We need a washing drone, an electric multirotor that carries its own water and cleans glass fronts and solar panels. The buyers are public utilities and councils that tender for gear to look after solar parks and public buildings. Plan on 120 a year. Tenders go largely on price, so parts and labour have to stay under €16,000 each. The documents also ask that a crew can swap the battery without tools and change a broken blade with ordinary hand tools.

It takes a 50 litre tank and flies with 45 kg of water, at no more than 120 kg take-off mass. It has to hover for seven minutes with the tank full. Washing needs 10 litres a minute at 120 bar. For glass we want a jet straight ahead, leaving at least 200 mm beyond the blade tips so the pilot can get close. For panels we want a jet pointing down that cleans a strip at least 0.8 m wide from a metre up. Where there's a tap, the crew should be able to plug in an ordinary garden hose at up to 6 bar.

Ready to fly, it must fit on a 4 m square pad. For the road it has to go through a van door opening 1.2 m wide and 1.2 m high; long pieces may come off first. It works outdoors in its own spray and in light rain, and the tank must come out for cleaning.

The designer's answer:

**What the water and the jet ask**

The tank sets the scale. With 45 kg of water and a 120 kg limit, the dry aircraft may weigh 75 kg. I set myself a budget of 54 kg. The pieces add up to about 61.4 kg, so I size everything for a hover at 106 kg, or 260 N a rotor with four rotors.

The jet is a small load. At 120 bar water leaves at √(2 × 12 MPa / 1,000) = 155 m/s, and 0.167 kg/s of it pushes back with 26 N. The real load case is full thrust in a gust. I want a peak thrust of about twice the weight, so each hub must take 540 N.

**How many rotors**

The 4 m pad would just hold six rotors of about 1.3 m, or four of 1.42 m with room to spare. Six give about a quarter more disc area, which saves a tenth of the ideal power, and they can survive a dead motor. But with the same motors and blades, two more pods add nearly 6 kg of bought parts, and each needs another arm, hinge and lock. That eats most of the saving and goes against the price. I take four, but then one dead motor brings the aircraft down, and that stays open. Washing is often too low for a parachute, so the crew must close off all ground it could fall on and steer from outside; how wide is to be worked out from height and speed. If the buyer's sites can't be closed off so, which I have yet to ask, it takes six rotors.

The 56 × 20 inch folding blades sit on rotor centres 1,663 mm apart across and 1,546 mm along, which leaves 124 mm between the nearest discs. Ideal hover power is about 2.1 kW a rotor, from 260 N through 1.59 m². With blade, motor and controller losses I plan on 13.7 kW in all at 1,600 rpm. Thrust goes with speed squared, so 2,300 rpm gives 260 × (2,300/1,600)² = 537 N.

Each motor is a direct-drive outrunner rated for 17 N m, with a 35 N m peak. That peak gives about 505 N of thrust, so 540 N covers it by 7 %, if the controllers are set to hold the torque to that peak. A gear would let me use a smaller motor, but adds wear and parts. Hover asks 13.7 kW / 4 × 0.88 / 168 rad/s = 18 N m, slightly over the rating. It falls back to 17 N m once about 6 litres are gone, which is 36 seconds of washing. Two sealed 6003 bearings carry each shaft, and a circlip passes its thrust to the lower one.

**Folding four long arms past a tank**

The frame is four 60 × 30 × 3 mm 6061 box beams between laser-cut gussets. A moulded carbon frame would be lighter, but its moulds and lay-up don't suit 120 a year at this price. The tank hangs between the side beams, with its shoulder on rubber pads, and the battery stands behind it. The water's centre lies roughly 75 mm ahead of the middle, and 13.5 kg of battery 183 mm behind it, with the pump, balances most of that.

Each rotor is 712 mm out from its fold along the arm, while the front and rear folds on one side are only 574 mm apart. If both arms folded level they would want the same space beside the frame. So I lean the hinges 22 degrees: front arms fold back and up, rear arms forward and down. Folded through 132 degrees, their rotor ends lie about 450 mm apart in height.

The lock is the hard part. Full thrust puts 540 N × 0.672 m = 363 N m on the joint's butt faces. An over-centre latch would grip on one side only, while thrust bends the joint nearly square to the hinge pin and would open the faces at the bottom. A threaded ring grips all round. If the ring carried all the bending, its thread relief (68 mm outside, 62.7 mm inside) would see 42 MPa. The catch hole about triples that, to some 130 MPa against 7075's yield of about 500 MPa. Fatigue there, with the ring's preload added, has yet to be worked out, and so has the tightening torque that keeps the faces shut. Four turns of 6 mm pitch free it, and a sprung pin stops it from unwinding. The arm is 50 × 46 mm carbon tube, at 540 N × 0.612 m / 3,480 mm³ = 95 MPa where it leaves the knuckle; the strength of its lay-up and of the bond must be set against that.

The price of this lock is that thread and catch are timed by drilling each ring on its own socket and knuckle. The three are a matched set and must be replaced together.

**Water, spray and current**

One plunger pump feeds both jets through a solenoid valve. A second pump would allow both at once, but nobody asked for that, and it costs money and mass. The forward jet leaves a stainless lance 12 mm thick, in four screwed sections. Its tip is 269 mm ahead of the front blade tips. The lance rises 7 degrees, and from a straight end the jet would climb 0.13 m for each metre to the glass, so the last 60 mm are bent level. The clamps are tightened last, with the bend turned down. Whenever the front sections go back on, the crew must check that it still points down, and if not, turn the lance in its clamps. At the relief valve's 150 bar the 2 mm wall sees 39 MPa, and about 52 MPa at the thread root.

Below the nose a servo swings the second nozzle. A 24 mm horn drives a lever 50 mm from the pivot through a link, for 45 degrees of swing in all. At mid-travel the servo's continuous 1.1 N m becomes about 2 N m at the nozzle. Its weight asks about 0.3 N m, and the hose adds some stiffness, which must be measured under pressure.

The ground feed enters the pump head through a cock. The cock is shut when flying on the tank, so that the pump draws no air. When it is open, a non-return valve in the filter keeps mains water out of the tank, and collets hold the suction tube against the pressure.

The pack is 66.6 V and 30 Ah, or 2.0 kWh. Seven minutes at 13.7 kW take 1.6 kWh. With the 2.4 kW pump running, the same energy lasts six minutes, and the tank is empty after four and a half. Motor leads run inside arms and beams, with a loose coil in each tube to pay out what the fold takes. Both circuit boards stand in gasketed boxes. The flight controller, receiver and power module have only the canopy over them, and it isn't watertight. They must move into a gasketed box like the boards', but with a breathing membrane for the barometer. Its heat must be calculated and its room drawn, since the tank passes their tray with only 2 mm to spare on its way out.

**Tooling where pieces come in fours**

At 120 aircraft, a piece used four times is needed 480 times a year. That pays for injection moulds for the lock collars, pod guards and covers, and the landing gear's clamps. Single nylon pieces, such as the tank's filler frame, are printed from powder. The tank is rotation-moulded in HDPE, since a blow mould costs too much here. Its bolts end in rubber bushes in blind pockets, so they don't pierce the wet wall. Canopy and tail cover are vacuum-formed ASA, and metal pieces are sawn, milled, turned, bent or laser-cut. I buy stators, magnet rings, controllers, blades, pump, valves and battery.

Assembly starts with beams, corner blocks and gussets, pinned so that spring pins carry the arm's shear and screws only clamp. Avionics, landing gear, arms and pods follow, then nozzle head, battery bay, pump and power board. Tank, lance, covers and blades go on last. For cleaning, the battery and canopy come off, the pipe and sensor connections are parted, four bolts come out, and the tank lifts out.

**Check against the brief**

- Tank and payload: 45 kg of water fits, but 50 litres isn't shown. The tank holds about that to the brim, so its volume must be worked out with the baffles in, and the mould drawn larger if it falls short.
- Take-off mass: met, about 106 kg against 120, though 7 kg over my own dry budget.
- Seven-minute full hover: not shown. It takes 1.6 kWh, all that a fresh pack gives at 80 % of its charge, with nothing left for ageing or added mass. The power must be measured, and a larger pack fitted if need be. The motors run about 6 % over their continuous rating if no water is sprayed, so the maker must rate them for seven minutes of that, or a stronger motor must go in.
- 10 litres a minute at 120 bar: the pump is rated for just that, so the jets get less. The flow takes 2.0 kW of water power from the pump's 2.4 kW, an efficiency of 83 % that its maker must confirm. The hose losses must be worked out, and a stronger pump chosen unless the buyer counts the 120 bar at the pump.
- Forward jet: met by layout, 269 mm beyond the blade tips against 200, and straight ahead, since the bent end takes out the lance's rise of 7 degrees.
- Downward strip: the swing covers 0.82 m from a metre up and the nozzle's own travel 0.26 m, so about 1.1 m against 0.8; that it cleans right across is to be tested.
- Garden hose at 6 bar: cock and filter are rated for 10 bar; the suction tube and the pump's inlet are to be pressure-tested.
- 4 m pad: met, 3.09 m across the blades and 3.24 m from lance tip to rear blades.
- Van door: met by layout with the front lance sections off, under 1.0 m wide and 0.95 m high against 1.2 m each way.
- Battery without tools: met; one hand frees a latch and the other lifts. Blade with hand tools: met; two M8 bolts hold each pair.
- Tank out for cleaning: it passes as drawn, but a rotation-moulded tank can vary by more than the 2 mm to spare. More room must be drawn there, and the new electronics box must keep clear of the tank's way out.
- Spray and rain: not met until the flight electronics are sealed; then to be tested.
- Cost of €16,000: not costed; parts and labour must be priced before release. Four rotors, stock beams, one pump and few moulds serve it.

The lance worries me most. It has no stay beyond its two clamps, and I estimate its second bending mode at 22 to 25 Hz, inside the 20 to 27 Hz of the rotors. A stay from the front of the frame must take it out of that range, sideways as well as up and down, and not into the 40 to 54 Hz at which each rotor's two blades pass. A vibration sum must set where it grips. That has to be tested, and its unions need regular inspection. The tank has no baffles either, so sloshing belongs in the first flights. Baffles that fit through the filler mouth must go in before then, at the cost of a little volume. Their number and height, and what holds them without piercing the wet wall, have to be worked out. All this adds mass, so the hover sums must be run again.

To the buyer: the model that follows doesn't yet have the stay, the baffles or the electronics box. All three hold up its release, as do the rules for closed-off ground and the points left open in the check above.

design.py (build123d, millimetres) builds the pieces and their assembly, and ends with product, the parts list, where each made piece names the folder of its shop programs. Part 1 of 5:

FILE: design.py
"""Folding 50 litre quadcopter that washes glass and solar panels. The nose points to -y."""
import math
from collections import namedtuple
from functools import cache

from build123d import *


X, Y, Z = Vector(1, 0, 0), Vector(0, 1, 0), Vector(0, 0, 1)
SIDES = (-1, 1)
CORNERS = ((-1, -1), (1, -1), (1, 1), (-1, 1))  # rotors 1 and 3 turn anticlockwise, 2 and 4 clockwise
PITCH = {3: 0.5, 4: 0.7, 5: 0.8, 6: 1, 8: 1.25}  # ISO 261 coarse threads
CLEAR = {3: 3.4, 4: 4.5, 5: 5.5, 6: 6.6, 8: 9}  # ISO 273 clearance holes
DRAFT, SHUT_OFF = 1, 4  # on mouldings, and where steel shuts on steel
ACCESS_D = 10.5  # lets a screw's head through one wall of a box section, so that it clamps only the other
SLEEVE_D, SLEEVE_WALL = {5: 8, 6: 9}, 1.25  # crush sleeves round the bolts that pass through hollow sections
SLEEVE_HOLE = {size: d + 0.1 for size, d in SLEEVE_D.items()}
Fold = namedtuple("Fold", "plane t angle")  # one bend in sheet; it starts on the plane's x axis, with an inside radius of t

# Centre frame. Its pieces, the tank and the covers are measured from the frame's middle.
FRAME_Z = 550
BEAM_W, BEAM_H, BEAM_WALL = 30, 60, 3
BEAM_X, BEAM_FRONT, BEAM_REAR = 180, -342, 335
BEAM_IN, BEAM_OUT, BEAM_TOP = BEAM_X - BEAM_W / 2, BEAM_X + BEAM_W / 2, BEAM_H / 2
CROSS_Y, CROSS_HALF = {-1: -327, 1: 295}, BEAM_IN - 0.5
BAY_REAR, TAIL_FRONT = CROSS_Y[1] - BEAM_W / 2, CROSS_Y[1] + BEAM_W / 2
SHEET, THIN_SHEET, PLATE = 3.04, 1.52, 4.76
GUSSET_TOP = BEAM_TOP + SHEET
GUSSET_X, GUSSET_Y, GUSSET_WEB, GUSSET_EDGE = 85, 185, 40, 10
SIDE_WINDOW, CROSS_WINDOW, LEAD_WINDOW, WINDOW_H = (204, 262), (105, 142), 20, 42  # cable ways
TRAY_BOLT_X, SOCKET_BOLT_X, CRADLE_BOLT_X = 68, 34, 80
TRAY_BOLTS = [(side * TRAY_BOLT_X, CROSS_Y[-1]) for side in SIDES]
CABLE_TIES, TIE_DROP = (-125, -38, 50), 8  # under the side beams
FRAME_PIN, BEAM_PINS, BLOCK_PINS = (6, 12), (287, 122), ((-47, -25), (-15, 31))  # spring pins take the arm's shear from block to gusset to beams
PLUG_SCREW_IN, PLUG_SCREW_Z = 7, 18
PLUG_SCREWS = [(BEAM_FRONT + PLUG_SCREW_IN, side * PLUG_SCREW_Z) for side in SIDES]

# Arms, measured along the arm from the face of the corner block
ARM_ROOT, ARM_ANGLE, ARM_LENGTH = (240, 277), 40, 772
TUBE_D, TUBE_BORE, TUBE_START = 50, 46, 104
BLOCK_SIDE, BLOCK_LAND = 33, 4
BLOCK_SCREWS = ((-8, -27), (-66, -27), (-8, 46))
WHIP_AT, WHIP_D, WHIP_L, WHIP_STUD = (-43, 0), 9, 170, 11  # the radio's antennas hang under the front corner blocks
STUB_IN, STUB_OUT, STUB_BORE, STUB_SCREW, CABLE_BORE = -36, 45, 38, -18, 36
SOCKET_D, SOCKET_BORE, BUTT = 62, 44, 100
SOCKET_SCREWS = (10, 35)
PIVOT, PIVOT_D, PIVOT_HEAD, PIVOT_FLATS = (60, 40), 8, (14, 4), 11
EAR_R, EAR_H, TONGUE_H, TONGUE_IN, TONGUE_STEP, SPACER_T = 11, 50, 22, 19, 73, 1
SLOT_H = TONGUE_H + 2 * SPACER_T + 0.2
HINGE_ROLL, FOLD_ANGLE = 22, 132
KNUCKLE_D, KNUCKLE_STEP, KNUCKLE_END, KNUCKLE_TAIL_D, BOND_GAP = 58.4, 131, 160, 54.5, 0.15
LOCK_PITCH, LOCK_TURNS, LOCK_RELIEF, THREAD_START, THREAD_END = 6, 4, 6, 79, 96  # a stub trapezoidal thread 62 x 6
THREAD_ANGLE, THREAD_TIP, THREAD_DEPTH, SOCKET_GROOVE, RING_GROOVE = 30, 2.6, 1.8, 76.5, 73.63  # where each groove starts
RING_D, RING_BORE, RING_START, RING_END, RING_PEG, PEG_D = 68, 58.8, 77, 135, 118, 6
PAWL_AT, PAWL_ROOT, PAWL_W, PAWL_PIN, PAWL_DEPTH, PAWL_LIFT = 103, 134, 14, (4, 12), 2, 4.5  # the catch under each collar
PAWL_TIP, PAWL_PARKED = KNUCKLE_D / 2 - PAWL_DEPTH, PAWL_AT + LOCK_TURNS * LOCK_PITCH
PAWL_NOTCHES, NOTCH_HALF, NOTCH_FLOOR = ((BUTT - 3, PAWL_AT + 2.8), (PAWL_PARKED - 2.8, PAWL_PARKED + 2.6)), 5, PAWL_TIP - 0.3
TUBE_PIN_AT, TUBE_PIN, CLOCKING_SCREWS = 115, (5, 6), ((-107, 0), (-90, 0))  # through the tube's wall; they set the rotor's axis upright
BLADE_STRAP = (3, 20, ARM_LENGTH - 148)  # thickness as wound, width, place; for transport it ties the folded blades to the tube
COLLAR_D, COLLAR_NECK_D, COLLAR_FLANGE, COLLAR_FLANGE_T, COLLAR_BOSS_H = 72, 60, 47.5, 5.5, 8
COLLAR_SCREWS = ((85, 43), (127, 43), (150, 33))
FORK_Y = {-1: 46, 1: -85}  # the forks that take the front and the rear arms
FORK_T, FORK_HEAD, FORK_GAP, FORK_ROOT, FORK_BOLT, FORK_SCREWS = 18, 38, 29.3, 28, 17, (-4, 18)
BUMPER, BUMPER_STEM, BUMPER_AT = (8, 5), (4, 7), 14
FORK_BOLTS = [y + side * FORK_BOLT for y in FORK_Y.values() for side in SIDES]

# Pods, measured from where the rotor's axis meets the arm's
MOUNT_BACK, MOUNT_SEAT, MOUNT_WALL, MOUNT_NOSE, MOUNT_HALF = -116, -61, -55, 66, 32
DECK_LOW, DECK_TOP, MOUNT_KEEL, SLIT_W = 20, 30, -39, 6
CLAMP_SCREWS, CLAMP_SEAT = ((-106, -32), (-82, -32)), 9
NOSE_SCREW, KEEL_SCREWS, HOOD_SCREWS, GUARD_TOWER_D = (59, 0), ((-66, -9), (-66, 9)), ((-100, -22), (-100, 22)), 13
GUARD_ROWS = ((-49, 35, 37, 28), (-4, 0, 80, 46), (19, 0, 83, 48), (33, 0, 77.5, 45))  # z, centre, radius, half width at the tube
GUARD_BACK, GUARD_WALL, HEEL, HEEL_H, RIM_SCREWS = -124, 2.4, (-118, -92), 8, ((-28, -75), (-28, 75))
GUARD_FLOOR, _, GUARD_SEAM, GUARD_TOP = (row[0] for row in GUARD_ROWS)
HOOD_BACK, HOOD_FRONT, HOOD_HALF, HOOD_TOP, LAMP_Z, LAMP_W, LAMP_H = -122, -81, 43, 66, 49, 54, 24
AIR_SLOTS = ((-86, -78, 6), (-53, -39, 7))  # from, to, how many
ESC_SCREWS, ESC_BACK, ESC_TOP, ESC_PLUG_Z = ((-27, 0), (42, 0)), -34, 10, -4
BEARING_BORE, BEARING_D, BEARING_W, BEARING_Z = 17, 35, 10, (31, 64)  # 6003
BEARING_SEAT, FLOATING_SEAT, JOURNAL = BEARING_D - 0.02, BEARING_D + 0.02, BEARING_BORE + 0.01  # N7, H7 and k5
WAVE_ROOM, BEARING_SPACER = 1.1, (17.2, 22, BEARING_Z[1] - BEARING_Z[0] - BEARING_W)
CARRIER_D, CARRIER_PILOT, CARRIER_SCREW_R, STATOR_SEAT = 62, 40, 25.5, 44
STATOR_D, STATOR_Z, STATOR_H, SLOTS, MAGNETS = 138, 44, 25, 36, 42
STATOR_BORE, STATOR_SLOT, STATOR_PIN_AT, STATOR_PIN = 100, 5.5, (26.5, 0), (4, 10)
BELL_D, YOKE_BORE, YOKE_LOW, BELL_RIM, BELL_ROOF, BELL_TOP = 148, 143, 34, 78, 83, 89
VENTS, VENT_W, VENT_TOP = 18, 16, BELL_ROOF - 0.5
SHAFT_END, SHAFT_FLANGE_D, SHAFT_FLANGE_Z, HUB_SCREW_R = 26, 46, 75, 17
HUB_T, HUB_W, HUB_D, BLADE_PIVOT, BLADE_ROOT, BUSH_D, BUSH_BORE = 11, 32, 50, 48, 11, 12, 8.2
BLADE_Z = BELL_TOP + HUB_T + SPACER_T + BLADE_ROOT / 2
HUB_PLATE_Z = BLADE_Z + BLADE_ROOT / 2 + SPACER_T
ROTOR_ANGLES, BLADE_FOLD = (93, 141, 12, 166), (-116, 127)
STOW_SKEW = {-1: 4, 1: 0}  # the folded front blades are strapped a little askew, clear of the tank
BLADE_SHANK = (34, 40, 62)  # width; it keeps the root's thickness so far from the pivot, and fades into the aerofoil there
BLADE_ROWS = (  # 56 x 20 inch: radius, leading edge, chord, thickness, pitch angle, droop
    (58, 13, 26, 9, 0, 0), (76, 18, 40, 11, 0, 0), (122, 26, 92, 12, 17, 0), (190, 30, 96, 10, 20, 0), (310, 31, 87, 8, 15, 0),
    (450, 31, 73, 6.5, 10, 3), (580, 30, 58, 5, 8, 8), (660, 29, 49, 4, 7, 13), (711, 6, 26, 2, 6.5, 16))

# Landing gear; heights are above the floor
LEG_D, LEG_WALL, LEG_BEND, SPLAY, RAKE = 32, 2, 64, 9.7, {-1: 15.5, 1: 12}
LEG_SOCKET_D, LEG_HEAD_D, LEG_HEAD_H, LEG_SEAT, LEG_SOCKET_L, LEG_BOLT_R, LEG_PINS = 40, 50, 20, 24, 66, 19, (37, 56)
BAR_D, BAR_WALL, BAR_Z, BAR_END = 18, 1.5, 317, 9
TEE_H, TEE_PINCH, TEE_REACH, TEE_HALF, TEE_LUG, TEE_GAP, TEE_ANGLE = 26, (-21.5, 0), 30, 12.3, {1: 6.5, -1: 10}, 1, 9.4
ANGLE_Z, ANGLE_W, ANGLE_T, ANGLE_L = 428, 35, 3, 390
RAIL_Z, RAIL_W, RAIL_WALL, RAIL_L = 150, 20, 2, 480
FRAME_SLEEVE, BEAM_SLEEVE, LEG_SLEEVE = (6, BEAM_H - 0.2), (5, BEAM_W - 0.2), (5, 29.4)  # bolt and length
LEG_SPLAY, LEG_SLOPE = math.tan(math.radians(SPLAY)), {end: math.tan(math.radians(angle)) for end, angle in RAKE.items()}

# Tank and lid. Rows: z, half width, front, rear
TANK_WALL, TANK_WAIST, TANK_FLOOR, PAD_T, NECK_TOP = 4, 158, -310, 10, 204
TANK_EDGE, TANK_PROW, PAD = 18, 0.05, (12, 120, 4)
TANK_BOLTS, TANK_POCKET, TANK_SLEEVE_D = (-150, 0), (20, 16), 11  # the bolts' ends stand in rubber bushes in blind, moulded pockets
BELLY_ROWS = ((TANK_FLOOR, 128, -190, 10), (-272, TANK_WAIST, -272, 58), (-110, TANK_WAIST, -272, 86), (70, TANK_WAIST, -156, 86))
SHOULDER_ROWS = ((BEAM_TOP + PAD_T, 194, -198, 110), (68, 216, -205, 110), (140, 216, -205, 110), (191, 192, -174, 82))
FILLER_Y, NECK, MOUTH = -38, (145, 72, 40), (122, 49, 20)  # half length, half width, corner radius
FILLER_SCREWS = [*[(x, side * 57) for x in (-85, 0, 85) for side in SIDES], (-130, 0), (130, 0)]
FILLER_T, SEAL_T, SEAL_FITTED, GASKET_T, GASKET_FITTED = 4, 9, 6, 3, 2
SEAL_OUTSIDE, SEAL_INSIDE, GASKET_OUTSIDE, GASKET_INSIDE = ([v + grow for v in NECK] for grow in (1, -9, -4, -10))
LID, LID_LOW, LID_TOP, LID_WALL = (155, 82, 46), -4, 16, 4
LID_HINGE, LID_LUG_X, LID_OPEN = (87, 2), 70, 112
CATCH_W, CATCH_T, CATCH_LIP, CATCH_BARB, CATCH_FOOT, CATCH_FLEX, CATCH_REACH = 30, 1.8, -8, 2.1, -13, 7, 20
OUTLET, LEVEL_SENSOR, VENT = (-90, -100), (40, -60), (115, 54)
BULKHEAD_D, BULKHEAD_AF, BULKHEAD_L, BULKHEAD_SEAL, BULKHEAD_FITTED = 20, 26, 13, 2, 1.6  # M20 x 1.5
SUCTION_Z, SUCTION_HEADING, SUCTION_D, SUCTION_BORE = 180, 150, 16, 12
PUSH_FIT_D, PUSH_FIT_L, FILTER_L = SUCTION_D - 0.06, 12, 54

# Covers. A facet is three points on the left half; the right half is its mirror image.
COVER_WALL, COVER_SILL = 2, GUSSET_TOP + 6.5
NOSE_FACET = ((0, -466, -35), (50, -466, -35), (0, -456, 80))
CANOPY_SIDES = (((181, -222, -35), (181, -350, -35), (175, -222, 65)), ((181, -352, -35), (154, -442, -35), (175, -352, 65)),
                ((154, -442, -35), (66, -466, -35), (66, -456, 80)), NOSE_FACET, ((0, -217, -35), (100, -217, -35), (0, -226, 135)))
ROOF_FACET = ((175, -224, 65), (175, -330, 65), (65, -224, 103))
CANOPY_WINGS = (ROOF_FACET, ((175, -335, 65), (140, -436, 38), (68, -335, 102)))
CANOPY_LEDGE = (((80, -222, 40), (80, -400, 40), (73, -222, 112)), ((0, -222, 112), (50, -222, 112), (0, -350, 112)),
                ((0, -364, 112), (50, -364, 112), (0, -456, 67)))
CANOPY_HUMP = (((62, -222, 40), (62, -400, 40), (50, -222, 139)), ((0, -222, 139), (50, -222, 139), (0, -350, 139)),
               ((0, -354, 139), (50, -354, 139), (0, -456, 79)))
CANOPY_STEP, CHIN_ANGLE = BEAM_FRONT - 3, 14
CANOPY_SCREW, INSERT_W, INSERT_Z = (158, -243), 94, (0, 69)
TAIL_FACETS = (((174, 282, -30), (174, 394, -30), (168, 282, 80)), ((0, 280, -30), (50, 280, -30), (0, 286, 80)),
               ((0, 396, -30), (50, 396, -30), (0, 390, 80)), ((0, 282, 80), (50, 282, 80), (0, 390, 80)))
TAIL_STEP, TAIL_SCREW, TAIL_GROMMET = BEAM_REAR + 3, (150, 385), (109, 377)
TAIL_FOLD = Fold(Plane((0, TAIL_FRONT + 2 * SHEET, -BEAM_TOP), -X, Z), SHEET, 90)
CHIN_FOLD = Fold(Plane((0, CANOPY_STEP - 2, -BEAM_TOP - THIN_SHEET), -X, Z), THIN_SHEET, CHIN_ANGLE)
CHIN_SCREWS, CAMERA_SCREWS = ((-25, 103), (25, 103)), ((-24, 66), (24, 66))
CHIN_GROMMETS = ((-98, -290), (98, -290))

# Electrics
TRAY_LOW, TRAY_TOP, STANDOFF_D, STANDOFF_H = BEAM_TOP, BEAM_TOP + SHEET, 4.2, 10
MODULES = {"Flight controller": ((0, -258), (73, 46, 18)), "Power module": ((-105, -252), (60, 36, 16)), "Receiver": ((105, -252), (52, 36, 14))}
MAST_Y, MAST_TOP, PORT_Z = -293, 104, TRAY_TOP + 8
SIGNAL_BOARD, SIGNAL_AT = (110, 80, 1.6), (0, -350, TRAY_LOW + STANDOFF_H)
SIGNAL_HOLES = [(i * 50, j * 35) for i in SIDES for j in SIDES]
POWER_BOARD, POWER_AT = (150, 66, 2.4), (0, 353, STANDOFF_H - BEAM_TOP)
POWER_HOLES = [(i * 44, j * 28) for i in SIDES for j in SIDES]
MOTOR_SOCKETS, POLE_GAP, TERMINAL_AT, TERMINAL_GAP = ((-64, 15), (64, 15), (64, -15), (-64, -15)), 13, (0, -16), 18
PUMP_PLUG, PUMP_POLES, AVIONICS_PLUGS, PUMP_FUSE, FUSE_GAP = (24, 24), 7.2, {-1: (-33, 23), 1: (-23, 23)}, (17, 4), 30  # the pump's plug is an XT60
TERMINAL_PIN, TERMINAL_PINS, SOCKET_PIN, FUSE_PIN = 6, (8, 19), 5, 3
MAIN_LEAD_D, MAIN_LEAD_H, MAIN_WINDOW = 12, 13, (-15, 8)
MAIN_LEAD_Z = POWER_AT[2] + POWER_BOARD[2] + MAIN_LEAD_H
BUS_T, BUS_FILM, BUS_CLEAR = THIN_SHEET, 0.5, 1.5
BUS_STACK = 2 * (BUS_T + BUS_FILM)
BoardBox = namedtuple("BoardBox", "length width high lugs")  # inside, and the y of its lugs; it stands on the tray that carries its board
SIGNAL_BOX = BoardBox(SIGNAL_BOARD[0] + 1, SIGNAL_BOARD[1] + 1, 33, (-35.5, 42))
POWER_BOX = BoardBox(POWER_BOARD[0] + 1, POWER_BOARD[1] + 1, 42, (-28.5, 28.5))
BOX_WALL, BOX_LUG, BOX_LID, BOX_FOAM, BOX_FITTED, LEAD_GRIP = 2.5, 8, 3, 3, 2.1, 0.6
SIGNAL_PLUGS = {"motor 1": (-46, -17), "motor 4": (-46, 0), "supply": (-46, 17), "servo": (-35, -17), "flow": (-35, 0), "camera": (-35, 17), "drives": (-15, 32),
                "motor 2": (46, -17), "motor 3": (46, 0), "radar": (46, 17), "valve": (35, -17), "pump": (35, 0), "level": (35, 17), "controller": (14, 32),
                "video": (35, 32)}
BATTERY, BATTERY_Y, BATTERY_Z = (250, 140, 330), 183, -213
GUIDE_Y, GUIDE_HALF, GUIDE_BOLT_Z, GUIDE_PLAY, RIB_TOP, RIB_X = 150, 18, 19, 0.5, 70, BATTERY[0] / 2 + 8 - BEAM_IN
GUIDE_SLOT, GUIDE_FLARE, SHOE_H, SHOE_SCREWS = 12.6, (5, 14), 30, ((RIB_X + 11, -9), (RIB_X + 11, 9))
CONTACT_X, CONTACT_Y, CONTACT_FLOAT = 20, BATTERY_Y + BATTERY[1] / 2 + 11, 1.5  # the contacts give three times the guides' play
LATCH_T, LATCH_ROOT, LATCH_BARB, LATCH_PLAY, LATCH_FLEX = 3, 28, 2.5, 0.4, 5.5
BATTERY_FOLD = Fold(Plane((0, BAY_REAR - 2 * SHEET, BATTERY_Z - SHEET), X, Z), SHEET, 90)
STRAP_Y, STRAP_W, STRAP_FOOT = 98, 24, 146
STRAP_FOLD = Fold(Plane((BEAM_IN - 2 * SHEET, 0, BATTERY_Z - 2 * SHEET), -Y, Z), SHEET, 90)
POST_AT, POST_D = (112, 260), 16

# Washing kit; heights are above the floor
CRADLE_Z, CRADLE_FRONT, CRADLE_HALF, RAIL_BOLT_X, BOBBIN_H = 166, 150, 125, 90, 15
POST_L = FRAME_Z + BATTERY_Z - SHEET - CRADLE_Z
PUMP_AT, PUMP_AXIS = (0, 203, CRADLE_Z + BOBBIN_H), 56
PUMP_BOLTS, PUMP_FLANGE, PUMP_FEED, COCK_L, COCK_AXIS, INLET_L = ((-25, 39), (25, 39)), 5, -64, 26, 8, 22
PUMP_FEET = [(x, side * 40) for x in (-10, 35) for side in SIDES]
LANCE_START, LANCE_RISE, LANCE_D, PIPE_WALL = (-178, 480, 152), 7.3, 12, 2
LANCE_BEND = (60, 48)  # the length of the front tube's level end, and the radius of its bend
LANCE_LENGTHS, LANCE_WALLS, UNION_L, UNION_AF = (290, 700, 495, 700), (3, 3, 3, 2), 30, 17
LANCE_SEAL, PIPE_SEAL, SEAL_RING_T = (6.2, 9.9), (5.7, 7.9), 1  # DIN 7603 A copper rings between the ends that meet in each union
PIPE_END = SEAL_RING_T / 2
LANCE_CLAMPS, EYE_SCREW, SADDLE_BOLTS, LEG_CLAMP_SCREWS = (142, 862), 15, (-198, -150), ((-24, -7), (-24, 7))
PUMP_PORT, PUMP_HEAD = (-49, 22), (-78, -20, 40, 98)  # x and z of the ports; the head's ends, half width and top
HEAD_AT = (14, -405, 405)  # the nozzle's pivot, on the face of its plate
HEAD_PLATE, HEAD_BOLT_X, HEAD_HOLE, TIE_MOUNTS = (-144, 24, -60), (-112, -10), (-137, 4), ((-128, -51), (-30, 3))
SERVO_AT, HORN_L, HORN_ANGLE, SWING_PIN, SWING_FACE = (-118, -20), 24, 65, -50, 6 + PLATE
SWING_BORE, SWING_GUIDE_BOLTS, SWING_GUIDE_BACK = 8.1, (-77, -87), -SHEET - 8
SERVO_SCREWS = [(x, side * 5) for x in (-14, 34) for side in SIDES]  # standard servo, 48 x 10
HORN_PIN = (SERVO_AT[0] + HORN_L * math.cos(math.radians(HORN_ANGLE)), SERVO_AT[1] + HORN_L * math.sin(math.radians(HORN_ANGLE)))
LINK_L, LINK_T = math.dist(HORN_PIN, (0, SWING_PIN)), 2.66
PIPE_D, PIPE_L, PIPE_TOP, PIPE_OUT, PIPE_BLOCKS, PIPE_BLOCK_H = 10, 150, -92, 36, (-110, -147), 10
PIPE_UNION_L, PIPE_UNION_AF = 22, 16
CAMERA_AT, CAMERA_EAR = (0, -416, 483), 10
RADAR_AT, RADAR_SIZE, RADAR_BOLTS = (188, -27, -28), (66, 18), (124, 144)
RADAR_SCREWS, RADAR_CAP = ((-22, -22), (-22, 0)), BAR_D / 2 + 3


# ---------------------------------------------------------------- places

def at(point, axis=Z):
    """The place at a point whose z points along the axis."""
    return Location(Plane(Vector(point), z_dir=axis))


def spot(place, *point):
    return (place * Pos(*point)).position


def way(place, direction=Z):
    return spot(place, direction) - place.position


def ring_of(radius, count, start=45):
    return [(radius * math.cos(math.radians(start + 360 * k / count)), radius * math.sin(math.radians(start + 360 * k / count))) for k in range(count)]


def arm_place(side, end):
    """x runs out along the arm."""
    heading = end * (ARM_ANGLE if side > 0 else 180 - ARM_ANGLE)
    return Location((side * ARM_ROOT[0], end * ARM_ROOT[1], FRAME_Z), (0, 0, heading))


def lock_place(side, end):
    """The hinge is rolled about the arm, so that front arms fold upward and rear arms downward."""
    return arm_place(side, end) * Rot(side * HINGE_ROLL, 0, 0)


def hinge_place(side, end):
    """y points to the pivot."""
    return lock_place(side, end) * Rot(180 * (side == end), 0, 0)


def block_place(side, end):
    return arm_place(side, end) * Rot(180 * (side != end), 0, 0)


def leg_bolts(end):
    """One bolt of a leg socket passes through the side beam, the other through the cross beam."""
    dx, dy = (2 * LEG_BOLT_R * v / math.hypot(LEG_SLOPE[end], LEG_SPLAY) for v in (LEG_SLOPE[end], LEG_SPLAY))
    return [(BEAM_X, CROSS_Y[end] - end * dy), (BEAM_X - dx, CROSS_Y[end])]


def frame_bolts(end):
    return [(BEAM_X, end * (GUSSET_Y + GUSSET_EDGE)), (GUSSET_X + GUSSET_EDGE, CROSS_Y[end])]


def beam_pins(end):
    """One in the side beam, one in the cross beam."""
    return [(BEAM_X, end * BEAM_PINS[0]), (BEAM_PINS[1], CROSS_Y[end])]


def leg_point(side, end, z=FRAME_Z - GUSSET_TOP):
    (x0, y0), (x1, y1) = leg_bolts(end)
    drop = FRAME_Z - GUSSET_TOP - z
    return Vector(side * ((x0 + x1) / 2 + drop * LEG_SPLAY), (y0 + y1) / 2 + end * drop * LEG_SLOPE[end], z)


def leg_up(side, end):
    return Vector(-side * LEG_SPLAY, -end * LEG_SLOPE[end], 1).normalized()


def leg_place(side, end):
    """z runs up the leg, and x lies level."""
    return Location(Plane(leg_point(side, end), Z.cross(leg_up(side, end)), leg_up(side, end)))


def tee_place(side, end, z=BAR_Z):
    """z runs up the leg, and x points to the other skid."""
    up = leg_up(side, end)
    return Location(Plane(leg_point(side, end, z), (X - up * up.X) * -side, up))


def across_legs(end, z):
    """Midway between a pair of legs, on their front side, raked with them."""
    return Pos(0, leg_point(1, end, z).Y, z) * Rot(end * RAKE[end], 0, 0) * Pos(0, -LEG_D / 2, 0)


def flange_plane(fold):
    """The outer face of a bent flange, with y = 0 where the bend ends."""
    return Plane(fold.plane.location * Pos(0, 0, 2 * fold.t) * Rot(fold.angle, 0, 0) * Pos(0, 0, -2 * fold.t))


def facet_plane(points, inside, side=1):
    """The plane of a cover's facet, looking outward."""
    a, b, c = (Vector(side * x, y, z) for x, y, z in points)
    normal = (b - a).cross(c - a)
    return Plane(a, z_dir=normal if normal.dot(a - Vector(inside)) > 0 else -normal)


def meet(plane, point, direction):
    """Where a line meets a plane."""
    return Vector(point) + direction * ((plane.origin - Vector(point)).dot(plane.z_dir) / direction.dot(plane.z_dir))


FRAME = Pos(0, 0, FRAME_Z)
FLIP = Rot(180, 0, 0)
ACROSS = Plane.XZ  # sketches in x and z, extruded toward -y
FILLER = FRAME * Pos(0, FILLER_Y, NECK_TOP + GASKET_FITTED)
TANK_POCKETS = [at((side * TANK_WAIST, y, 0), X * side) for side in SIDES for y in TANK_BOLTS]
ANGLE_BAR = across_legs(-1, ANGLE_Z)
SHELF = ANGLE_BAR * Pos(0, -ANGLE_W / 2, ANGLE_T - ANGLE_W / 2)  # the top of the angle's forward flange
RAIL = across_legs(1, RAIL_Z) * Pos(0, -RAIL_W / 2, 0)
BAR_EYES = {end: leg_point(1, end, BAR_Z) - X * TEE_REACH for end in SIDES}
BARS = {end: Pos(0, eye.Y, eye.Z) * Rot(end * RAKE[end], 0, 0) for end, eye in BAR_EYES.items()}
LEG_LEAN = {end: leg_up(1, end).get_angle(Z) for end in SIDES}
HEAD = Pos(HEAD_AT)
LANCE = Pos(LANCE_START) * Rot(90 - LANCE_RISE, 0, 0)
IN_CANOPY, IN_TAIL = (0, -300, 20), (0, 340, 20)
NOSE_FACE = Plane(meet(facet_plane(NOSE_FACET, IN_CANOPY), (0, 0, 0), Y), X, facet_plane(NOSE_FACET, IN_CANOPY).z_dir)
ROOFS = [facet_plane(ROOF_FACET, IN_CANOPY, side) for side in SIDES]
CANOPY_SEATS = [at(meet(roof, (side * CANOPY_SCREW[0], CANOPY_SCREW[1], 0), Z), roof.z_dir) for side, roof in zip(SIDES, ROOFS)]
TAIL_FACE = facet_plane(TAIL_FACETS[2], IN_TAIL)
LAMP = Pos(HOOD_BACK, 0, GUARD_TOP) * Rot(0, DRAFT, 0) * Pos(0, 0, LAMP_Z - GUARD_TOP)
ESC_PLUG = Pos(ESC_BACK + 11, 0, ESC_PLUG_Z) * Rot(0, 0, 180) * Rot(90, 0, 0) * Pos(0, 0, -7)
HEAD_CORNER = meet(Plane(HEAD.inverse() * SHELF), (0, SHEET, 0), Z).Z
HEAD_FOLD = Fold(Plane((0, 0, HEAD_CORNER - SHEET * math.tan(math.radians(45 + RAKE[-1] / 2))), -X, Y), SHEET, 90 + RAKE[-1])
CRADLE_CORNER = meet(Plane(RAIL * at((0, -RAIL_W / 2, 0), Y)), (0, 0, CRADLE_Z), Y).Y
CRADLE = Pos(0, CRADLE_CORNER - 2 * SHEET * math.tan(math.radians(45 - RAKE[1] / 2)), CRADLE_Z)
CRADLE_FOLD = Fold(Plane((0, 0, 0), -X, -Z), SHEET, 90 - RAKE[1])
LANCE_EYES = [LANCE * Pos(0, 0, s) for s in LANCE_CLAMPS]
LANCE_COLLAR = tee_place(-1, -1, LANCE_EYES[1].position.Z + 5)


# ---------------------------------------------------------------- features, added to the part that is being built

def prism(corners, low, high, plane=Plane.XY, mode=Mode.ADD):
    """Extrudes an outline of corners (x, y), or (x, y, radius) where rounded."""
    with BuildSketch(plane.offset(low), mode=Mode.PRIVATE) as outline:
        Polygon(*[c[:2] for c in corners], align=None)
        for x, y, radius in (c for c in corners if len(c) > 2 and c[2]):
            fillet(outline.vertices().sort_by_distance((x, y, 0))[0], radius)
    extrude(outline.sketch, high - low, dir=plane.z_dir, mode=mode)


def slab(x0, x1, y0, y1, low, high, radius=0, plane=Plane.XY, mode=Mode.ADD):
    prism([(x0, y0, radius), (x1, y0, radius), (x1, y1, radius), (x0, y1, radius)], low, high, plane, mode)


def pocket(x0, x1, y0, y1, low, high, radius=0, plane=Plane.XY):
    slab(x0, x1, y0, y1, low, high, radius, plane, Mode.SUBTRACT)


def oblong(size, low, high, grow=0, mode=Mode.ADD):
    a, b, radius = (v + grow for v in size)
    slab(-a, a, -b, b, low, high, radius, mode=mode)


def slot(a, b, width, low, high, plane=Plane.XY, mode=Mode.ADD):
    with BuildSketch(plane.offset(low), mode=Mode.PRIVATE) as outline:
        SlotCenterPoint(((a[0] + b[0]) / 2, (a[1] + b[1]) / 2), b, width)
    extrude(outline.sketch, high - low, dir=plane.z_dir, mode=mode)


def bosses(centres, d, low, high, plane=Plane.XY, mode=Mode.ADD):
    with BuildSketch(plane.offset(low), mode=Mode.PRIVATE) as outline:
        with Locations(*[tuple(c)[:2] for c in centres]):
            Circle(d / 2)
    extrude(outline.sketch, high - low, dir=plane.z_dir, mode=mode)


def holes(centres, d, low, high, plane=Plane.XY):
    bosses(centres, d, low, high, plane, Mode.SUBTRACT)


def disc(d, low, high, plane=Plane.XY):
    bosses([(0, 0)], d, low, high, plane)


def bore(d, low, high, plane=Plane.XY):
    holes([(0, 0)], d, low, high, plane)


def hexagon(flats, low, high, plane=Plane.XY, mode=Mode.ADD):
    prism(ring_of(flats / math.sqrt(3), 6, 0), low, high, plane, mode)


def tapped(centres, size, face, depth, plane=Plane.XY):
    """Blind threads from a face (a negative depth goes down), drilled three pitches deeper."""
    holes(centres, size, face, face + depth, plane)
    holes(centres, size - PITCH[size], face, face + depth + math.copysign(3 * PITCH[size], depth), plane)


def turned(profile, plane=Plane.XY, mode=Mode.ADD):
    """Revolves a profile of (radius, height), or (radius, height, rounding), about the plane's normal."""
    with BuildSketch(Plane(plane.origin, plane.x_dir, -plane.y_dir), mode=Mode.PRIVATE) as outline:
        Polygon(*[c[:2] for c in profile], align=None)
        for r, z, rounding in (c for c in profile if len(c) > 2):
            fillet(outline.vertices().sort_by_distance((r, z, 0))[0], rounding)
    revolve(outline.sketch.faces(), Axis(plane.origin, plane.z_dir), mode=mode)


def drafted(x0, x1, y0, y1, start, end, radius=0, angle=DRAFT):
    """A block that narrows from its start to its end."""
    with BuildSketch(Plane(((x0 + x1) / 2, (y0 + y1) / 2, start), X, Z * (end - start)), mode=Mode.PRIVATE) as outline:
        Rectangle(abs(x1 - x0), abs(y1 - y0))
        if radius:
            fillet(outline.vertices(), radius)
    extrude(outline.sketch, abs(end - start), taper=angle)


def towers(centres, d, root, tip, mode=Mode.ADD):
    """Drafted bosses, d across at the tip."""
    for centre in centres:
        turned(solid_bar([(d / 2 + abs(tip - root) * math.tan(math.radians(DRAFT)), root), (d / 2, tip)]), Plane(Pos(*centre)), mode)


def barrel(outside, plane):
    """A turned shape that lies in a mould's parting; its ends are shallow cones for draft."""
    (r0, low), (r1, high), slope = outside[0], outside[-1], math.tan(math.radians(15))
    turned([(0, low - r0 * slope), *outside, (0, high + r1 * slope)], plane)


def moulded(skin, room):
    add(skin)
    add(room, mode=Mode.SUBTRACT)


def lead_in(d, face, inward, plane=Plane.XY, size=0.5):
    """A chamfer at the mouth of a bore."""
    turned([(0, face), (d / 2 + size, face), (d / 2, face + inward * size), (0, face + inward * size)], plane, Mode.SUBTRACT)


def solid_bar(outside):
    return [(0, outside[0][1]), *outside, (0, outside[-1][1])]


def chamfered(d, low, high, size=0.5):
    """The profile of a plain diameter with both edges broken; a negative size suits a bore."""
    return [(d / 2 - size, low), (d / 2, low + abs(size)), (d / 2, high - abs(size)), (d / 2 - size, high)]


def both_sides(half):
    """A whole outline from its half at +x."""
    return [*half, *[(-c[0], *c[1:]) for c in reversed(half)]]


def bent(fold, base, flange):
    """Sheet with one bend: the outlines of base and flange each begin and end on the bend."""
    prism(base, 0, fold.t, fold.plane)
    with BuildSketch(Plane(fold.plane.origin, fold.plane.x_dir, -fold.plane.y_dir), mode=Mode.PRIVATE) as edge:
        Polygon((base[0][0], 0), (base[0][0], fold.t), (base[-1][0], fold.t), (base[-1][0], 0), align=None)
    revolve(edge.sketch.faces(), Axis(fold.plane.offset(2 * fold.t).origin, fold.plane.x_dir), fold.angle)
    prism(flange, 0, fold.t, flange_plane(fold))


def level_edges(part, z):
    return [e for e in part.edges() if all(abs((e @ k).Z - z) < 0.01 for k in (0, 0.5, 1))]


# ---------------------------------------------------------------- standard parts

SCREW_HEADS = {  # diameter, height, key
    "button": {3: (5.7, 1.65, 2), 4: (7.6, 2.2, 2.5), 5: (9.5, 2.75, 3), 6: (10.5, 3.3, 4), 8: (14, 4.4, 5)},  # ISO 7380
    "cap": {4: (7, 4, 3), 5: (8.5, 5, 4), 6: (10, 6, 5)},  # ISO 4762
    "tapping": {2.9: (5.5, 2.4, 2), 3.5: (6.6, 2.9, 2.5)}}
LOCK_NUTS = {3: (5.5, 2.4, 4), 4: (7, 3.2, 5), 5: (8, 4.7, 6.2), 6: (10, 5.2, 7)}  # ISO 10511: flats, hexagon, height


@cache
def make_screw(size, length, kind="button"):
    d, high, key = SCREW_HEADS[kind][size]
    crown = {"button": [(d / 2, 0.15 * high), (0.45 * d, 0.45 * high), (0.22 * d, high)], "cap": [(d / 2, 0.9 * high), (0.45 * d, high)],
             "tapping": [(d / 2, 0.58 * high), (0.33 * d, high)]}[kind]
    point = [(0.3, -length), (size / 2, 0.8 * size - length)] if kind == "tapping" else [(0.38 * size, -length), (size / 2, 0.12 * size - length)]
    with BuildPart() as screw:
        turned(solid_bar([*point, (size / 2, 0), (d / 2, 0), *crown]))
        hexagon(key, 0.45 * high, high, mode=Mode.SUBTRACT)
    return screw.part


@cache
def make_nut(size):
    flats, body, high = LOCK_NUTS[size]
    with BuildPart() as nut:
        hexagon(flats, 0, body)
        turned(solid_bar([(0.47 * flats, body), (0.4 * flats, high)]))
        bore(size, 0, high)
    return nut.part


@cache
def make_ring(inside, outside, high, low=0):
    """Washers, inserts, bearing rings, and tube that is bought to length."""
    with BuildPart() as ring:
        disc(outside, low, high)
        bore(inside, low, high)
    return ring.part


@cache
def make_dowel(d, length):
    with BuildPart() as pin:
        turned(solid_bar(chamfered(d, 0, length, d / 10)))
    return pin.part


def make_spring_pin(d, length):
    """ISO 8752, as it sits in a drilled hole."""
    with BuildPart() as pin:
        turned(solid_bar(chamfered(d + 0.06, 0, length, d / 8)))
        bore(0.6 * d, 0, length)
    return pin.part


def make_sunk_screw(size, length):
    with BuildPart() as screw:
        turned(solid_bar([(0.38 * size, -length), (size / 2, 0.12 * size - length), (size / 2, -0.62 * size), (1.12 * size, 0)]))
        hexagon(0.6 * size, -0.4 * size, 0, mode=Mode.SUBTRACT)
    return screw.part


def make_set_screw():
    with BuildPart() as screw:
        disc(4, -6, 0)
        hexagon(2, -2.3, 0, mode=Mode.SUBTRACT)
    return screw.part


def make_shoulder_screw(d, length, size, thread):
    with BuildPart() as screw:
        disc(size, -thread, 0)
        disc(d - 0.04, 0, length)
        turned(solid_bar(chamfered(1.5 * d + 1, length, length + 0.7 * d, 0.3)))
        hexagon(d / 2, length + 0.3 * d, length + d, mode=Mode.SUBTRACT)
    return screw.part


def make_bumper():
    with BuildPart() as bumper:
        turned(solid_bar([(0.42 * BUMPER[0], -BUMPER[1]), (BUMPER[0] / 2, 0)]))
        disc(BUMPER_STEM[0] + 0.3, 0, BUMPER_STEM[1])
    return bumper.part


def make_cable_tie():
    with BuildPart() as tie:
        bosses([(0, -TIE_DROP)], 11, -2.3, 2.3, ACROSS)
        slab(-6, 6, -4, 4, -3.5, 0)
        holes([(0, -TIE_DROP)], 8.4, -4, 4, ACROSS)
        turned(solid_bar([(CLEAR[6] / 2 + 0.04, 0), (CLEAR[6] / 2 + 0.04, 6), (2, 8)]))
    return tie.part


def make_circlip():
    with BuildPart() as clip:
        disc(21, 0, 1)
        bore(CIRCLIP_GROOVE[0], 0, 1)
        pocket(0, 11, -1.5, 1.5, 0, 1)
    return clip.part


# ---------------------------------------------------------------- centre frame

def box_tube(width, height, wall, low, high, plane):
    slab(-width / 2, width / 2, -height / 2, height / 2, low, high, 0, plane)
    pocket(wall - width / 2, width / 2 - wall, wall - height / 2, height / 2 - wall, low, high, 0, plane)


def make_crush_sleeve(size, length):
    return make_ring(SLEEVE_D[size] - 2 * SLEEVE_WALL, SLEEVE_D[size], length)


def make_side_beam():
    with BuildPart() as beam:
        box_tube(BEAM_W, BEAM_H, BEAM_WALL, -BEAM_REAR, -BEAM_FRONT, ACROSS)
        for end in SIDES:
            pocket(end * SIDE_WINDOW[0], end * SIDE_WINDOW[1], -WINDOW_H / 2, WINDOW_H / 2, -BEAM_W, BEAM_W, 8, Plane.YZ)
            holes([(0, frame_bolts(end)[0][1]), (0, leg_bolts(end)[0][1])], SLEEVE_HOLE[6], -BEAM_TOP, BEAM_TOP)
            holes([(0, beam_pins(end)[0][1])], FRAME_PIN[0], -BEAM_TOP, BEAM_TOP)
        holes([(0, y) for y in CABLE_TIES], CLEAR[6], -BEAM_TOP, BEAM_TOP)
        holes([(y, 0) for y in (*FORK_BOLTS, STRAP_Y)], SLEEVE_HOLE[5], -BEAM_W, BEAM_W, Plane.YZ)
        holes([(y, 0) for y in TANK_BOLTS], TANK_SLEEVE_D, -BEAM_W, BEAM_W, Plane.YZ)
        inner = [(GUIDE_Y, side * GUIDE_BOLT_Z) for side in SIDES]
        holes(inner, CLEAR[5], -BEAM_W, 0, Plane.YZ)
        holes(inner, ACCESS_D, 0, BEAM_W, Plane.YZ)
        holes(PLUG_SCREWS, CLEAR[3], 0, BEAM_W, Plane.YZ)
    return beam.part


def make_cross_beam(end):
    with BuildPart() as beam:
        box_tube(BEAM_W, BEAM_H, BEAM_WALL, -CROSS_HALF, CROSS_HALF, Plane.YZ)
        holes(both_sides([(frame_bolts(end)[1][0], 0), (leg_bolts(end)[1][0], 0)]), SLEEVE_HOLE[6], -BEAM_TOP, BEAM_TOP)
        holes(both_sides([(BEAM_PINS[1], 0)]), FRAME_PIN[0], -BEAM_TOP, BEAM_TOP)
        if end < 0:
            holes(both_sides([(TRAY_BOLT_X, 0)]), SLEEVE_HOLE[6], -BEAM_TOP, BEAM_TOP)
        else:
            for x0, x1 in (CROSS_WINDOW, (-LEAD_WINDOW, LEAD_WINDOW), (-CROSS_WINDOW[0], -CROSS_WINDOW[1])):
                pocket(x0, x1, -WINDOW_H / 2, WINDOW_H / 2, -BEAM_W, BEAM_W, 8, ACROSS)
            holes(both_sides([(SOCKET_BOLT_X, 0), (CRADLE_BOLT_X, 0)]), SLEEVE_HOLE[5], -BEAM_W, BEAM_W, ACROSS)
    return beam.part


def make_beam_plug():
    half = BEAM_W / 2 - BEAM_WALL
    with BuildPart() as plug:
        slab(-BEAM_W / 2, BEAM_W / 2, -BEAM_TOP, BEAM_TOP, 0, 1.5, 2)
        box_tube(2 * half, BEAM_H - 2 * BEAM_WALL, 1.5, -12, 0, Plane.XY)
        for y in (-PLUG_SCREW_Z, PLUG_SCREW_Z):
            slab(-half, half, y - 3.5, y + 3.5, -12, 0)
            holes([(y, -PLUG_SCREW_IN)], 2.3, -half, half, Plane.YZ)
    return plug.part


def make_edge_guard(window):
    """Rubber edging round a beam's cable window"""
    size = ((window[1] - window[0]) / 2, WINDOW_H / 2, 8)
    with BuildPart() as guard:
        oblong(size, -BEAM_WALL - 0.3, 0)
        oblong(size, 0, 1, 3)
        oblong(size, -BEAM_W, 1, -1, Mode.SUBTRACT)
    return guard.part


def block_outline(land=0):
    """The corner block in arm coordinates: a triangle between its face and the side beam, with its two points cut back."""
    slope, depth = math.tan(math.radians(ARM_ANGLE)), (ARM_ROOT[0] - BEAM_OUT) / math.cos(math.radians(ARM_ANGLE))
    heel, toe = slope * (land - BLOCK_SIDE) - depth, (depth - land) / slope
    return [(heel, land - BLOCK_SIDE), (heel, -BLOCK_SIDE), (0, -BLOCK_SIDE), (0, toe), (-land, toe)]


def make_gusset(end):
    """Ties a corner block to both beams. Turned over, it serves the other side."""
    def plan(points):
        return [tuple(spot(block_place(1, end), s, t, 0))[:2] for s, t in points]

    inner, outer = CROSS_Y[end] - end * BEAM_W / 2, CROSS_Y[end] + end * BEAM_W / 2
    tip = [(BEAM_OUT, BEAM_REAR, 2), (BEAM_IN, BEAM_REAR, 2), (BEAM_IN, outer, 3)] if end > 0 else [(BEAM_OUT, outer, 2)]
    heel, nose, toe = plan(block_outline()[1:4])
    with BuildPart() as gusset:
        prism([(BEAM_IN, end * GUSSET_Y, 3), (BEAM_OUT, end * GUSSET_Y, 3), heel, (*nose, 2), toe, *tip, (GUSSET_X, outer, 3), (GUSSET_X, inner, 3),
               (BEAM_IN - GUSSET_WEB, inner, 3), (BEAM_IN, inner - end * GUSSET_WEB, 3)], 0, SHEET)
        holes(frame_bolts(end) + leg_bolts(end), CLEAR[6], 0, SHEET)
        holes(plan([*BLOCK_SCREWS, (STUB_SCREW, 0)]), CLEAR[5], 0, SHEET)
        holes(plan(BLOCK_PINS) + beam_pins(end), FRAME_PIN[0], 0, SHEET)
        if end < 0:
            holes(plan([WHIP_AT]), CLEAR[6], 0, SHEET)
    return gusset.part


def make_corner_block():
    with BuildPart() as block:
        prism(block_outline(BLOCK_LAND), -BEAM_TOP, BEAM_TOP)
        bore(TUBE_D, STUB_IN, 0, Plane.YZ)
        bore(CABLE_BORE, -100, 0, Plane.YZ)
        lead_in(TUBE_D, 0, -1, Plane.YZ)
        holes([(STUB_SCREW, 0)], CLEAR[5], -BEAM_TOP, BEAM_TOP)
        for side in SIDES:
            tapped(BLOCK_SCREWS, 5, side * BEAM_TOP, -side * 11)
            holes(BLOCK_PINS, FRAME_PIN[0], side * BEAM_TOP, side * (GUSSET_TOP - FRAME_PIN[1] - 0.5))
        holes([WHIP_AT], 6, -BEAM_TOP, BEAM_TOP)
    return block.part


# ---------------------------------------------------------------- arm folds

STUB_OUTSIDE = chamfered(TUBE_D - 0.04, STUB_IN, STUB_OUT - 0.5, 1)
STUB_INSIDE = chamfered(STUB_BORE, STUB_IN, STUB_OUT - 0.5, -1)
SOCKET_NECK, SOCKET_ROOT, RING_ROOT = SOCKET_D - 4, SOCKET_D - 2 * THREAD_DEPTH, RING_BORE + 2 * THREAD_DEPTH
SOCKET_NOSE = [(SOCKET_D / 2, BUTT - 2), (SOCKET_NECK / 2, BUTT)]
RING_OUTSIDE = chamfered(RING_D, RING_START, RING_END)
RING_INSIDE = [(SOCKET_D / 2 + 0.4, RING_START), (RING_BORE / 2, RING_START + 2), (RING_BORE / 2, KNUCKLE_STEP), *chamfered(KNUCKLE_TAIL_D + 0.3, KNUCKLE_STEP, RING_END, -0.2)]
RING_RELIEF = (RING_ROOT + 0.3, THREAD_END, THREAD_END + LOCK_RELIEF)
PIVOT_OUTSIDE = [*chamfered(PIVOT_D - 0.04, 0.2 - EAR_H, 0)[:2], (PIVOT_D / 2 - 0.02, 0), (PIVOT_HEAD[0] / 2, 0), *chamfered(PIVOT_HEAD[0], 0, PIVOT_HEAD[1])[2:]]


def make_arm_stub():
    """Carries the arm's moment into the corner block; it has a pair of holes for each hand of hinge."""
    with BuildPart() as stub:
        turned(STUB_OUTSIDE + STUB_INSIDE[::-1], Plane.YZ)
        holes([(s, 0) for s in SOCKET_SCREWS], 5, -TUBE_D, TUBE_D)
        holes([(SOCKET_SCREWS[0], 0)], 5, -TUBE_D, TUBE_D, ACROSS)
        for side in SIDES:
            holes([(STUB_SCREW, 0)], 5, -TUBE_D, TUBE_D, Plane(Rot(side * HINGE_ROLL, 0, 0)))
    return stub.part


def lock_thread(crest, root, start, end):
    """Cuts the right-hand groove along x, a turn at a time."""
    clear = crest / 2 + math.copysign(0.5, crest - root)
    half = THREAD_TIP / 2 + abs(clear - root / 2) * math.tan(math.radians(THREAD_ANGLE / 2))
    with BuildSketch(ACROSS, mode=Mode.PRIVATE) as section:
        Polygon((root / 2, -THREAD_TIP / 2), (clear, -half), (clear, half), (root / 2, THREAD_TIP / 2), align=None)
    for k in range(math.ceil((end - start) / LOCK_PITCH)):
        x = start + k * LOCK_PITCH
        with BuildLine(mode=Mode.PRIVATE) as path:
            Helix(LOCK_PITCH, min(LOCK_PITCH, end - x), root / 2)
        add(Plane.YZ.offset(x) * sweep(section.sketch, path.wire(), is_frenet=True, mode=Mode.PRIVATE), mode=Mode.SUBTRACT)

def make_hinge_socket():
    """The fixed half of the fold; its nose is threaded for the lock ring."""
    (s, t), relief = PIVOT, THREAD_START - LOCK_RELIEF
    with BuildPart() as socket:
        turned(solid_bar([(SOCKET_D / 2, 0), (SOCKET_D / 2, relief), (SOCKET_NECK / 2, relief), (SOCKET_NECK / 2, THREAD_START), (SOCKET_D / 2, THREAD_START),
                          *SOCKET_NOSE]), Plane.YZ)
        slot((s, 0), PIVOT, 2 * EAR_R, -EAR_H / 2, EAR_H / 2)
        fillet([e for e in socket.edges().filter_by(Axis.X) if abs(abs(e.center().Z) - EAR_H / 2) < 0.01], 10)
        lock_thread(SOCKET_D, SOCKET_ROOT, SOCKET_GROOVE, BUTT + 2)
        bore(TUBE_D, 0, STUB_OUT, Plane.YZ)
        bore(SOCKET_BORE, 0, BUTT, Plane.YZ)
        lead_in(TUBE_D, 0, 1, Plane.YZ)
        lead_in(SOCKET_BORE, BUTT, -1, Plane.YZ, 1.5)
        pocket(STUB_OUT + 1, BUTT + 10, -SLOT_H / 2, SLOT_H / 2, -t - EAR_R, 0, 5, ACROSS)
        holes([PIVOT], PIVOT_D, -EAR_H, EAR_H)
        holes([(x, 0) for x in SOCKET_SCREWS], CLEAR[5], -SOCKET_D, SOCKET_D)
        holes([(SOCKET_SCREWS[0], 0)], CLEAR[5], -SOCKET_D, SOCKET_D, ACROSS)
    return socket.part


def make_arm_knuckle():
    """Bonded and pinned on the carbon tube; its tongue reaches back under the lock ring to the pivot. The collar's catch drops into its notches."""
    back, top = PIVOT[0] - 10, PIVOT[1] + 10
    with BuildPart() as knuckle:
        disc(KNUCKLE_D, TONGUE_STEP, BUTT, Plane.YZ)
        slab(TONGUE_STEP, BUTT, TONGUE_IN, top, -TONGUE_H / 2, TONGUE_H / 2, mode=Mode.INTERSECT)
        prism([(TONGUE_STEP, TONGUE_IN), (back + 12, TONGUE_IN, 8), (back, 33, 8), (back, top, 10), (TONGUE_STEP, top, 10)], -TONGUE_H / 2, TONGUE_H / 2)
        disc(KNUCKLE_D, BUTT, KNUCKLE_STEP, Plane.YZ)
        turned(solid_bar([(KNUCKLE_TAIL_D / 2, KNUCKLE_STEP), *chamfered(KNUCKLE_TAIL_D, KNUCKLE_STEP, KNUCKLE_END, 1.2)[2:]]), Plane.YZ)
        bore(TUBE_D + BOND_GAP, TUBE_START, KNUCKLE_END, Plane.YZ)
        bore(CABLE_BORE, BUTT, TUBE_START, Plane.YZ)
        lead_in(TUBE_D + BOND_GAP, KNUCKLE_END, -1, Plane.YZ)
        holes([PIVOT], PIVOT_D, -TONGUE_H, TONGUE_H)
        holes([(TUBE_PIN_AT, 0)], TUBE_PIN[0], -KNUCKLE_D, KNUCKLE_D)
        for start, end in PAWL_NOTCHES:
            for side in SIDES:
                pocket(start, end, -NOTCH_HALF, NOTCH_HALF, side * NOTCH_FLOOR, side * KNUCKLE_D, 2)
    return knuckle.part


def make_arm_tube():
    """Its root has a pair of pin holes for each hand of hinge. An outer ply of glass insulates the carbon from the aluminium."""
    with BuildPart() as tube:
        disc(TUBE_D, TUBE_START, ARM_LENGTH + MOUNT_SEAT, Plane.YZ)
        bore(TUBE_BORE, TUBE_START, ARM_LENGTH, Plane.YZ)
        holes([(ARM_LENGTH + x, y) for x, y in CLOCKING_SCREWS], 5.1, 0, TUBE_D)
        for side in SIDES:
            holes([(TUBE_PIN_AT, 0)], TUBE_PIN[0], -TUBE_D, TUBE_D, Plane(Rot(side * HINGE_ROLL, 0, 0)))
    return tube.part


def make_pivot_sleeve():
    with BuildPart() as sleeve:
        turned(solid_bar(PIVOT_OUTSIDE))
        tapped([(0, 0)], 6, PIVOT_OUTSIDE[0][1], 14)
        for side in SIDES:
            pocket(-10, 10, side * PIVOT_FLATS / 2, side * 10, 1, PIVOT_HEAD[1])
    return sleeve.part


def make_lock_ring():
    """A sleeve nut: its lip draws the knuckle onto the socket's nose, on a greased thread. The catch's pin passes through its wall"""
    with BuildPart() as ring:
        turned(RING_OUTSIDE + RING_INSIDE[::-1], Plane.YZ)
        bore(*RING_RELIEF, Plane.YZ)
        lock_thread(RING_BORE, RING_ROOT, RING_GROOVE, THREAD_END + 2.5)
        # The holes are clocked from the hinge's ears with the ring screwed tight, so ring, socket and knuckle are a matched set
        holes([(RING_PEG, 0)], CLEAR[PEG_D], -RING_D, RING_D)
        holes([(PAWL_AT, 0)], CLEAR[5], -RING_D, RING_D)
    return ring.part


def collar_forms(catch=False):
    pilots, neck = [(s, -t) for s, t in COLLAR_SCREWS], KNUCKLE_TAIL_D / 2 + 0.6
    half, low, seat, tip = PAWL_W / 2, RING_D / 2 - 3, PAWL_TIP + PAWL_PIN[1], PAWL_AT - 5
    with BuildPart(mode=Mode.PRIVATE) as skin:
        if catch:
            drafted(RING_START + 2, PAWL_ROOT, -half, half, low, COLLAR_FLANGE, 0, SHUT_OFF)
            prism([(tip + 9, low), (tip - 11, seat + 6), (RING_START, seat + 6), (RING_START, low)], -half, half, ACROSS, Mode.INTERSECT)
            towers([(PAWL_AT, 0)], 7.5, low, seat + 1.5)
        turned(solid_bar([(COLLAR_D / 2, RING_START - 1), (COLLAR_D / 2, RING_END + 1), (COLLAR_NECK_D / 2, RING_END + 6), (COLLAR_NECK_D / 2, KNUCKLE_END)]), Plane.YZ)
        for x, out in ((RING_START, -1), (KNUCKLE_END - 1, 1)):
            split(bisect_by=Plane((x, 0, 0), z_dir=(out, 0, math.tan(math.radians(SHUT_OFF)))), keep=Keep.BOTTOM)
        drafted(RING_START + 3, RING_END - 3, -COLLAR_FLANGE, COLLAR_FLANGE, 0, COLLAR_FLANGE_T, 4)
        towers(COLLAR_SCREWS[2:], 7, 0, COLLAR_FLANGE_T)
        towers(pilots, 7, 0, COLLAR_BOSS_H)
        split(bisect_by=Plane.XY)
    with BuildPart(mode=Mode.PRIVATE) as room:
        turned(solid_bar([(RING_D / 2, 0), (RING_D / 2, RING_END), (neck, RING_END + 4.5), (neck, KNUCKLE_END + 10)]), Plane.YZ)
        for side in SIDES:
            drafted(COLLAR_SCREWS[0][0] + 4, COLLAR_SCREWS[1][0] - 4, side * COLLAR_D / 2, side * (COLLAR_FLANGE - 2.5), 0, COLLAR_FLANGE_T - 2.5, 2)
        bosses(COLLAR_SCREWS, CLEAR[3], 0, COLLAR_BOSS_H)
        bosses(pilots, 2.3, 0, COLLAR_BOSS_H)
        if catch:
            for side in SIDES:
                drafted(RING_START - 5, PAWL_ROOT, side * half, side * (half + 1.5), low, seat)
            prism([(RING_START - 5, low), (tip + 5, low), (tip - 12, seat + 3.5), (RING_START - 5, seat + 3.5)], -half - 0.75, half + 0.75, ACROSS)
            bosses([(PAWL_AT, 0)], PAWL_PIN[0] - 0.08, low, seat)
        else:
            towers([(RING_PEG, 0)], PEG_D, COLLAR_D / 2, low, Mode.SUBTRACT)
    return skin.part, room.part


def make_collar_shell():
    """The upper half of the lock ring's grip; its peg turns the ring."""
    with BuildPart() as shell:
        moulded(*collar_forms())
    return shell.part


def make_catch_shell():
    """The lower half. Its spring finger drops a steel pin through the ring into the knuckle, when tight and when run back; a finger lifts its tab"""
    with BuildPart() as shell:
        moulded(*collar_forms(catch=True))
    return shell.part


def make_knuckle_grommet():
    """Its round lip takes the leads as the arm folds"""
    r = CABLE_BORE / 2
    with BuildPart() as grommet:
        turned([(r - 3, BUTT - 1.5, 1.8), (r, BUTT - 1.5, 1), (r, TUBE_START), (r + 3, TUBE_START), (r + 3, TUBE_START + 2), (r - 3, TUBE_START + 2, 2)], Plane.YZ)
    return grommet.part


def fork_place(side, end):
    return Location((side * BEAM_OUT, FORK_Y[end], FRAME_Z), (0, 0, 90 - 90 * side))


def folded_arm(side, end):
    return hinge_place(side, end) * Pos(*PIVOT) * Rot(0, 0, FOLD_ANGLE) * Pos(*PIVOT).inverse()


def fork_seat(end):
    """Where the folded tube lies in its fork; x points out of the mouth."""
    arm = fork_place(1, end).inverse() * folded_arm(1, end)
    return Plane(meet(ACROSS, arm.position, way(arm, X)), way(arm).cross(Y) * end, -Y).location


def bumper_places(side, end):
    return [fork_place(side, end) * fork_seat(end) * at((BUMPER_AT, jaw * FORK_GAP, 0), Y * jaw) for jaw in SIDES]


def make_stowage_fork(end):
    """The folded arm snaps in behind a rubber bumper in each jaw."""
    jaw = [(-18, FORK_HEAD, 25), (24, FORK_HEAD, 4), (24, FORK_GAP, 4), (-TUBE_D / 2 - 0.03, FORK_GAP, TUBE_D / 2)]
    head = [(spot(fork_seat(end), u, v, 0), radius) for u, v, radius in [*[(u, -v, radius) for u, v, radius in jaw], *jaw[::-1]]]
    with BuildPart() as fork:
        prism([(PLATE, -FORK_ROOT), *[(p.X, p.Z, radius) for p, radius in head], (PLATE, FORK_ROOT)], -FORK_T / 2, FORK_T / 2, ACROSS)
        tapped([(0, -end * z) for z in FORK_SCREWS], 5, PLATE, 17, Plane.YZ)
        bore(BUMPER_STEM[0], -FORK_HEAD, FORK_HEAD, Plane(fork_seat(end) * at((BUMPER_AT, 0, 0), Y)))
    return fork.part


def make_fork_foot():
    with BuildPart() as foot:
        slab(-FORK_ROOT, FORK_ROOT, -FORK_BOLT - 8, FORK_BOLT + 8, 0, PLATE, 5)
        holes([(0, side * FORK_BOLT) for side in SIDES], CLEAR[5], 0, PLATE)
        with Locations(*[Pos(x, 0, 0) * FLIP for x in FORK_SCREWS]):
            CounterSinkHole(5.3 / 2, 11.2 / 2, counter_sink_angle=90)
    return foot.part


# ---------------------------------------------------------------- landing gear

LEG_SOCKET_OUTSIDE = [(LEG_SOCKET_D / 2 - 1, -LEG_SOCKET_L), (LEG_SOCKET_D / 2, 1 - LEG_SOCKET_L), (LEG_SOCKET_D / 2, -LEG_HEAD_H - 10),
                      (LEG_HEAD_D / 2, -LEG_HEAD_H), (LEG_HEAD_D / 2, 8)]
LEG_SOCKET_INSIDE = [(LEG_D / 2 + 0.6, -LEG_SOCKET_L), (LEG_D / 2 + 0.1, 0.5 - LEG_SOCKET_L), (LEG_D / 2 + 0.1, -LEG_SEAT)]


def skid_place(side):
    return Pos((leg_point(side, -1, LEG_D / 2) + leg_point(side, 1, LEG_D / 2)) / 2)
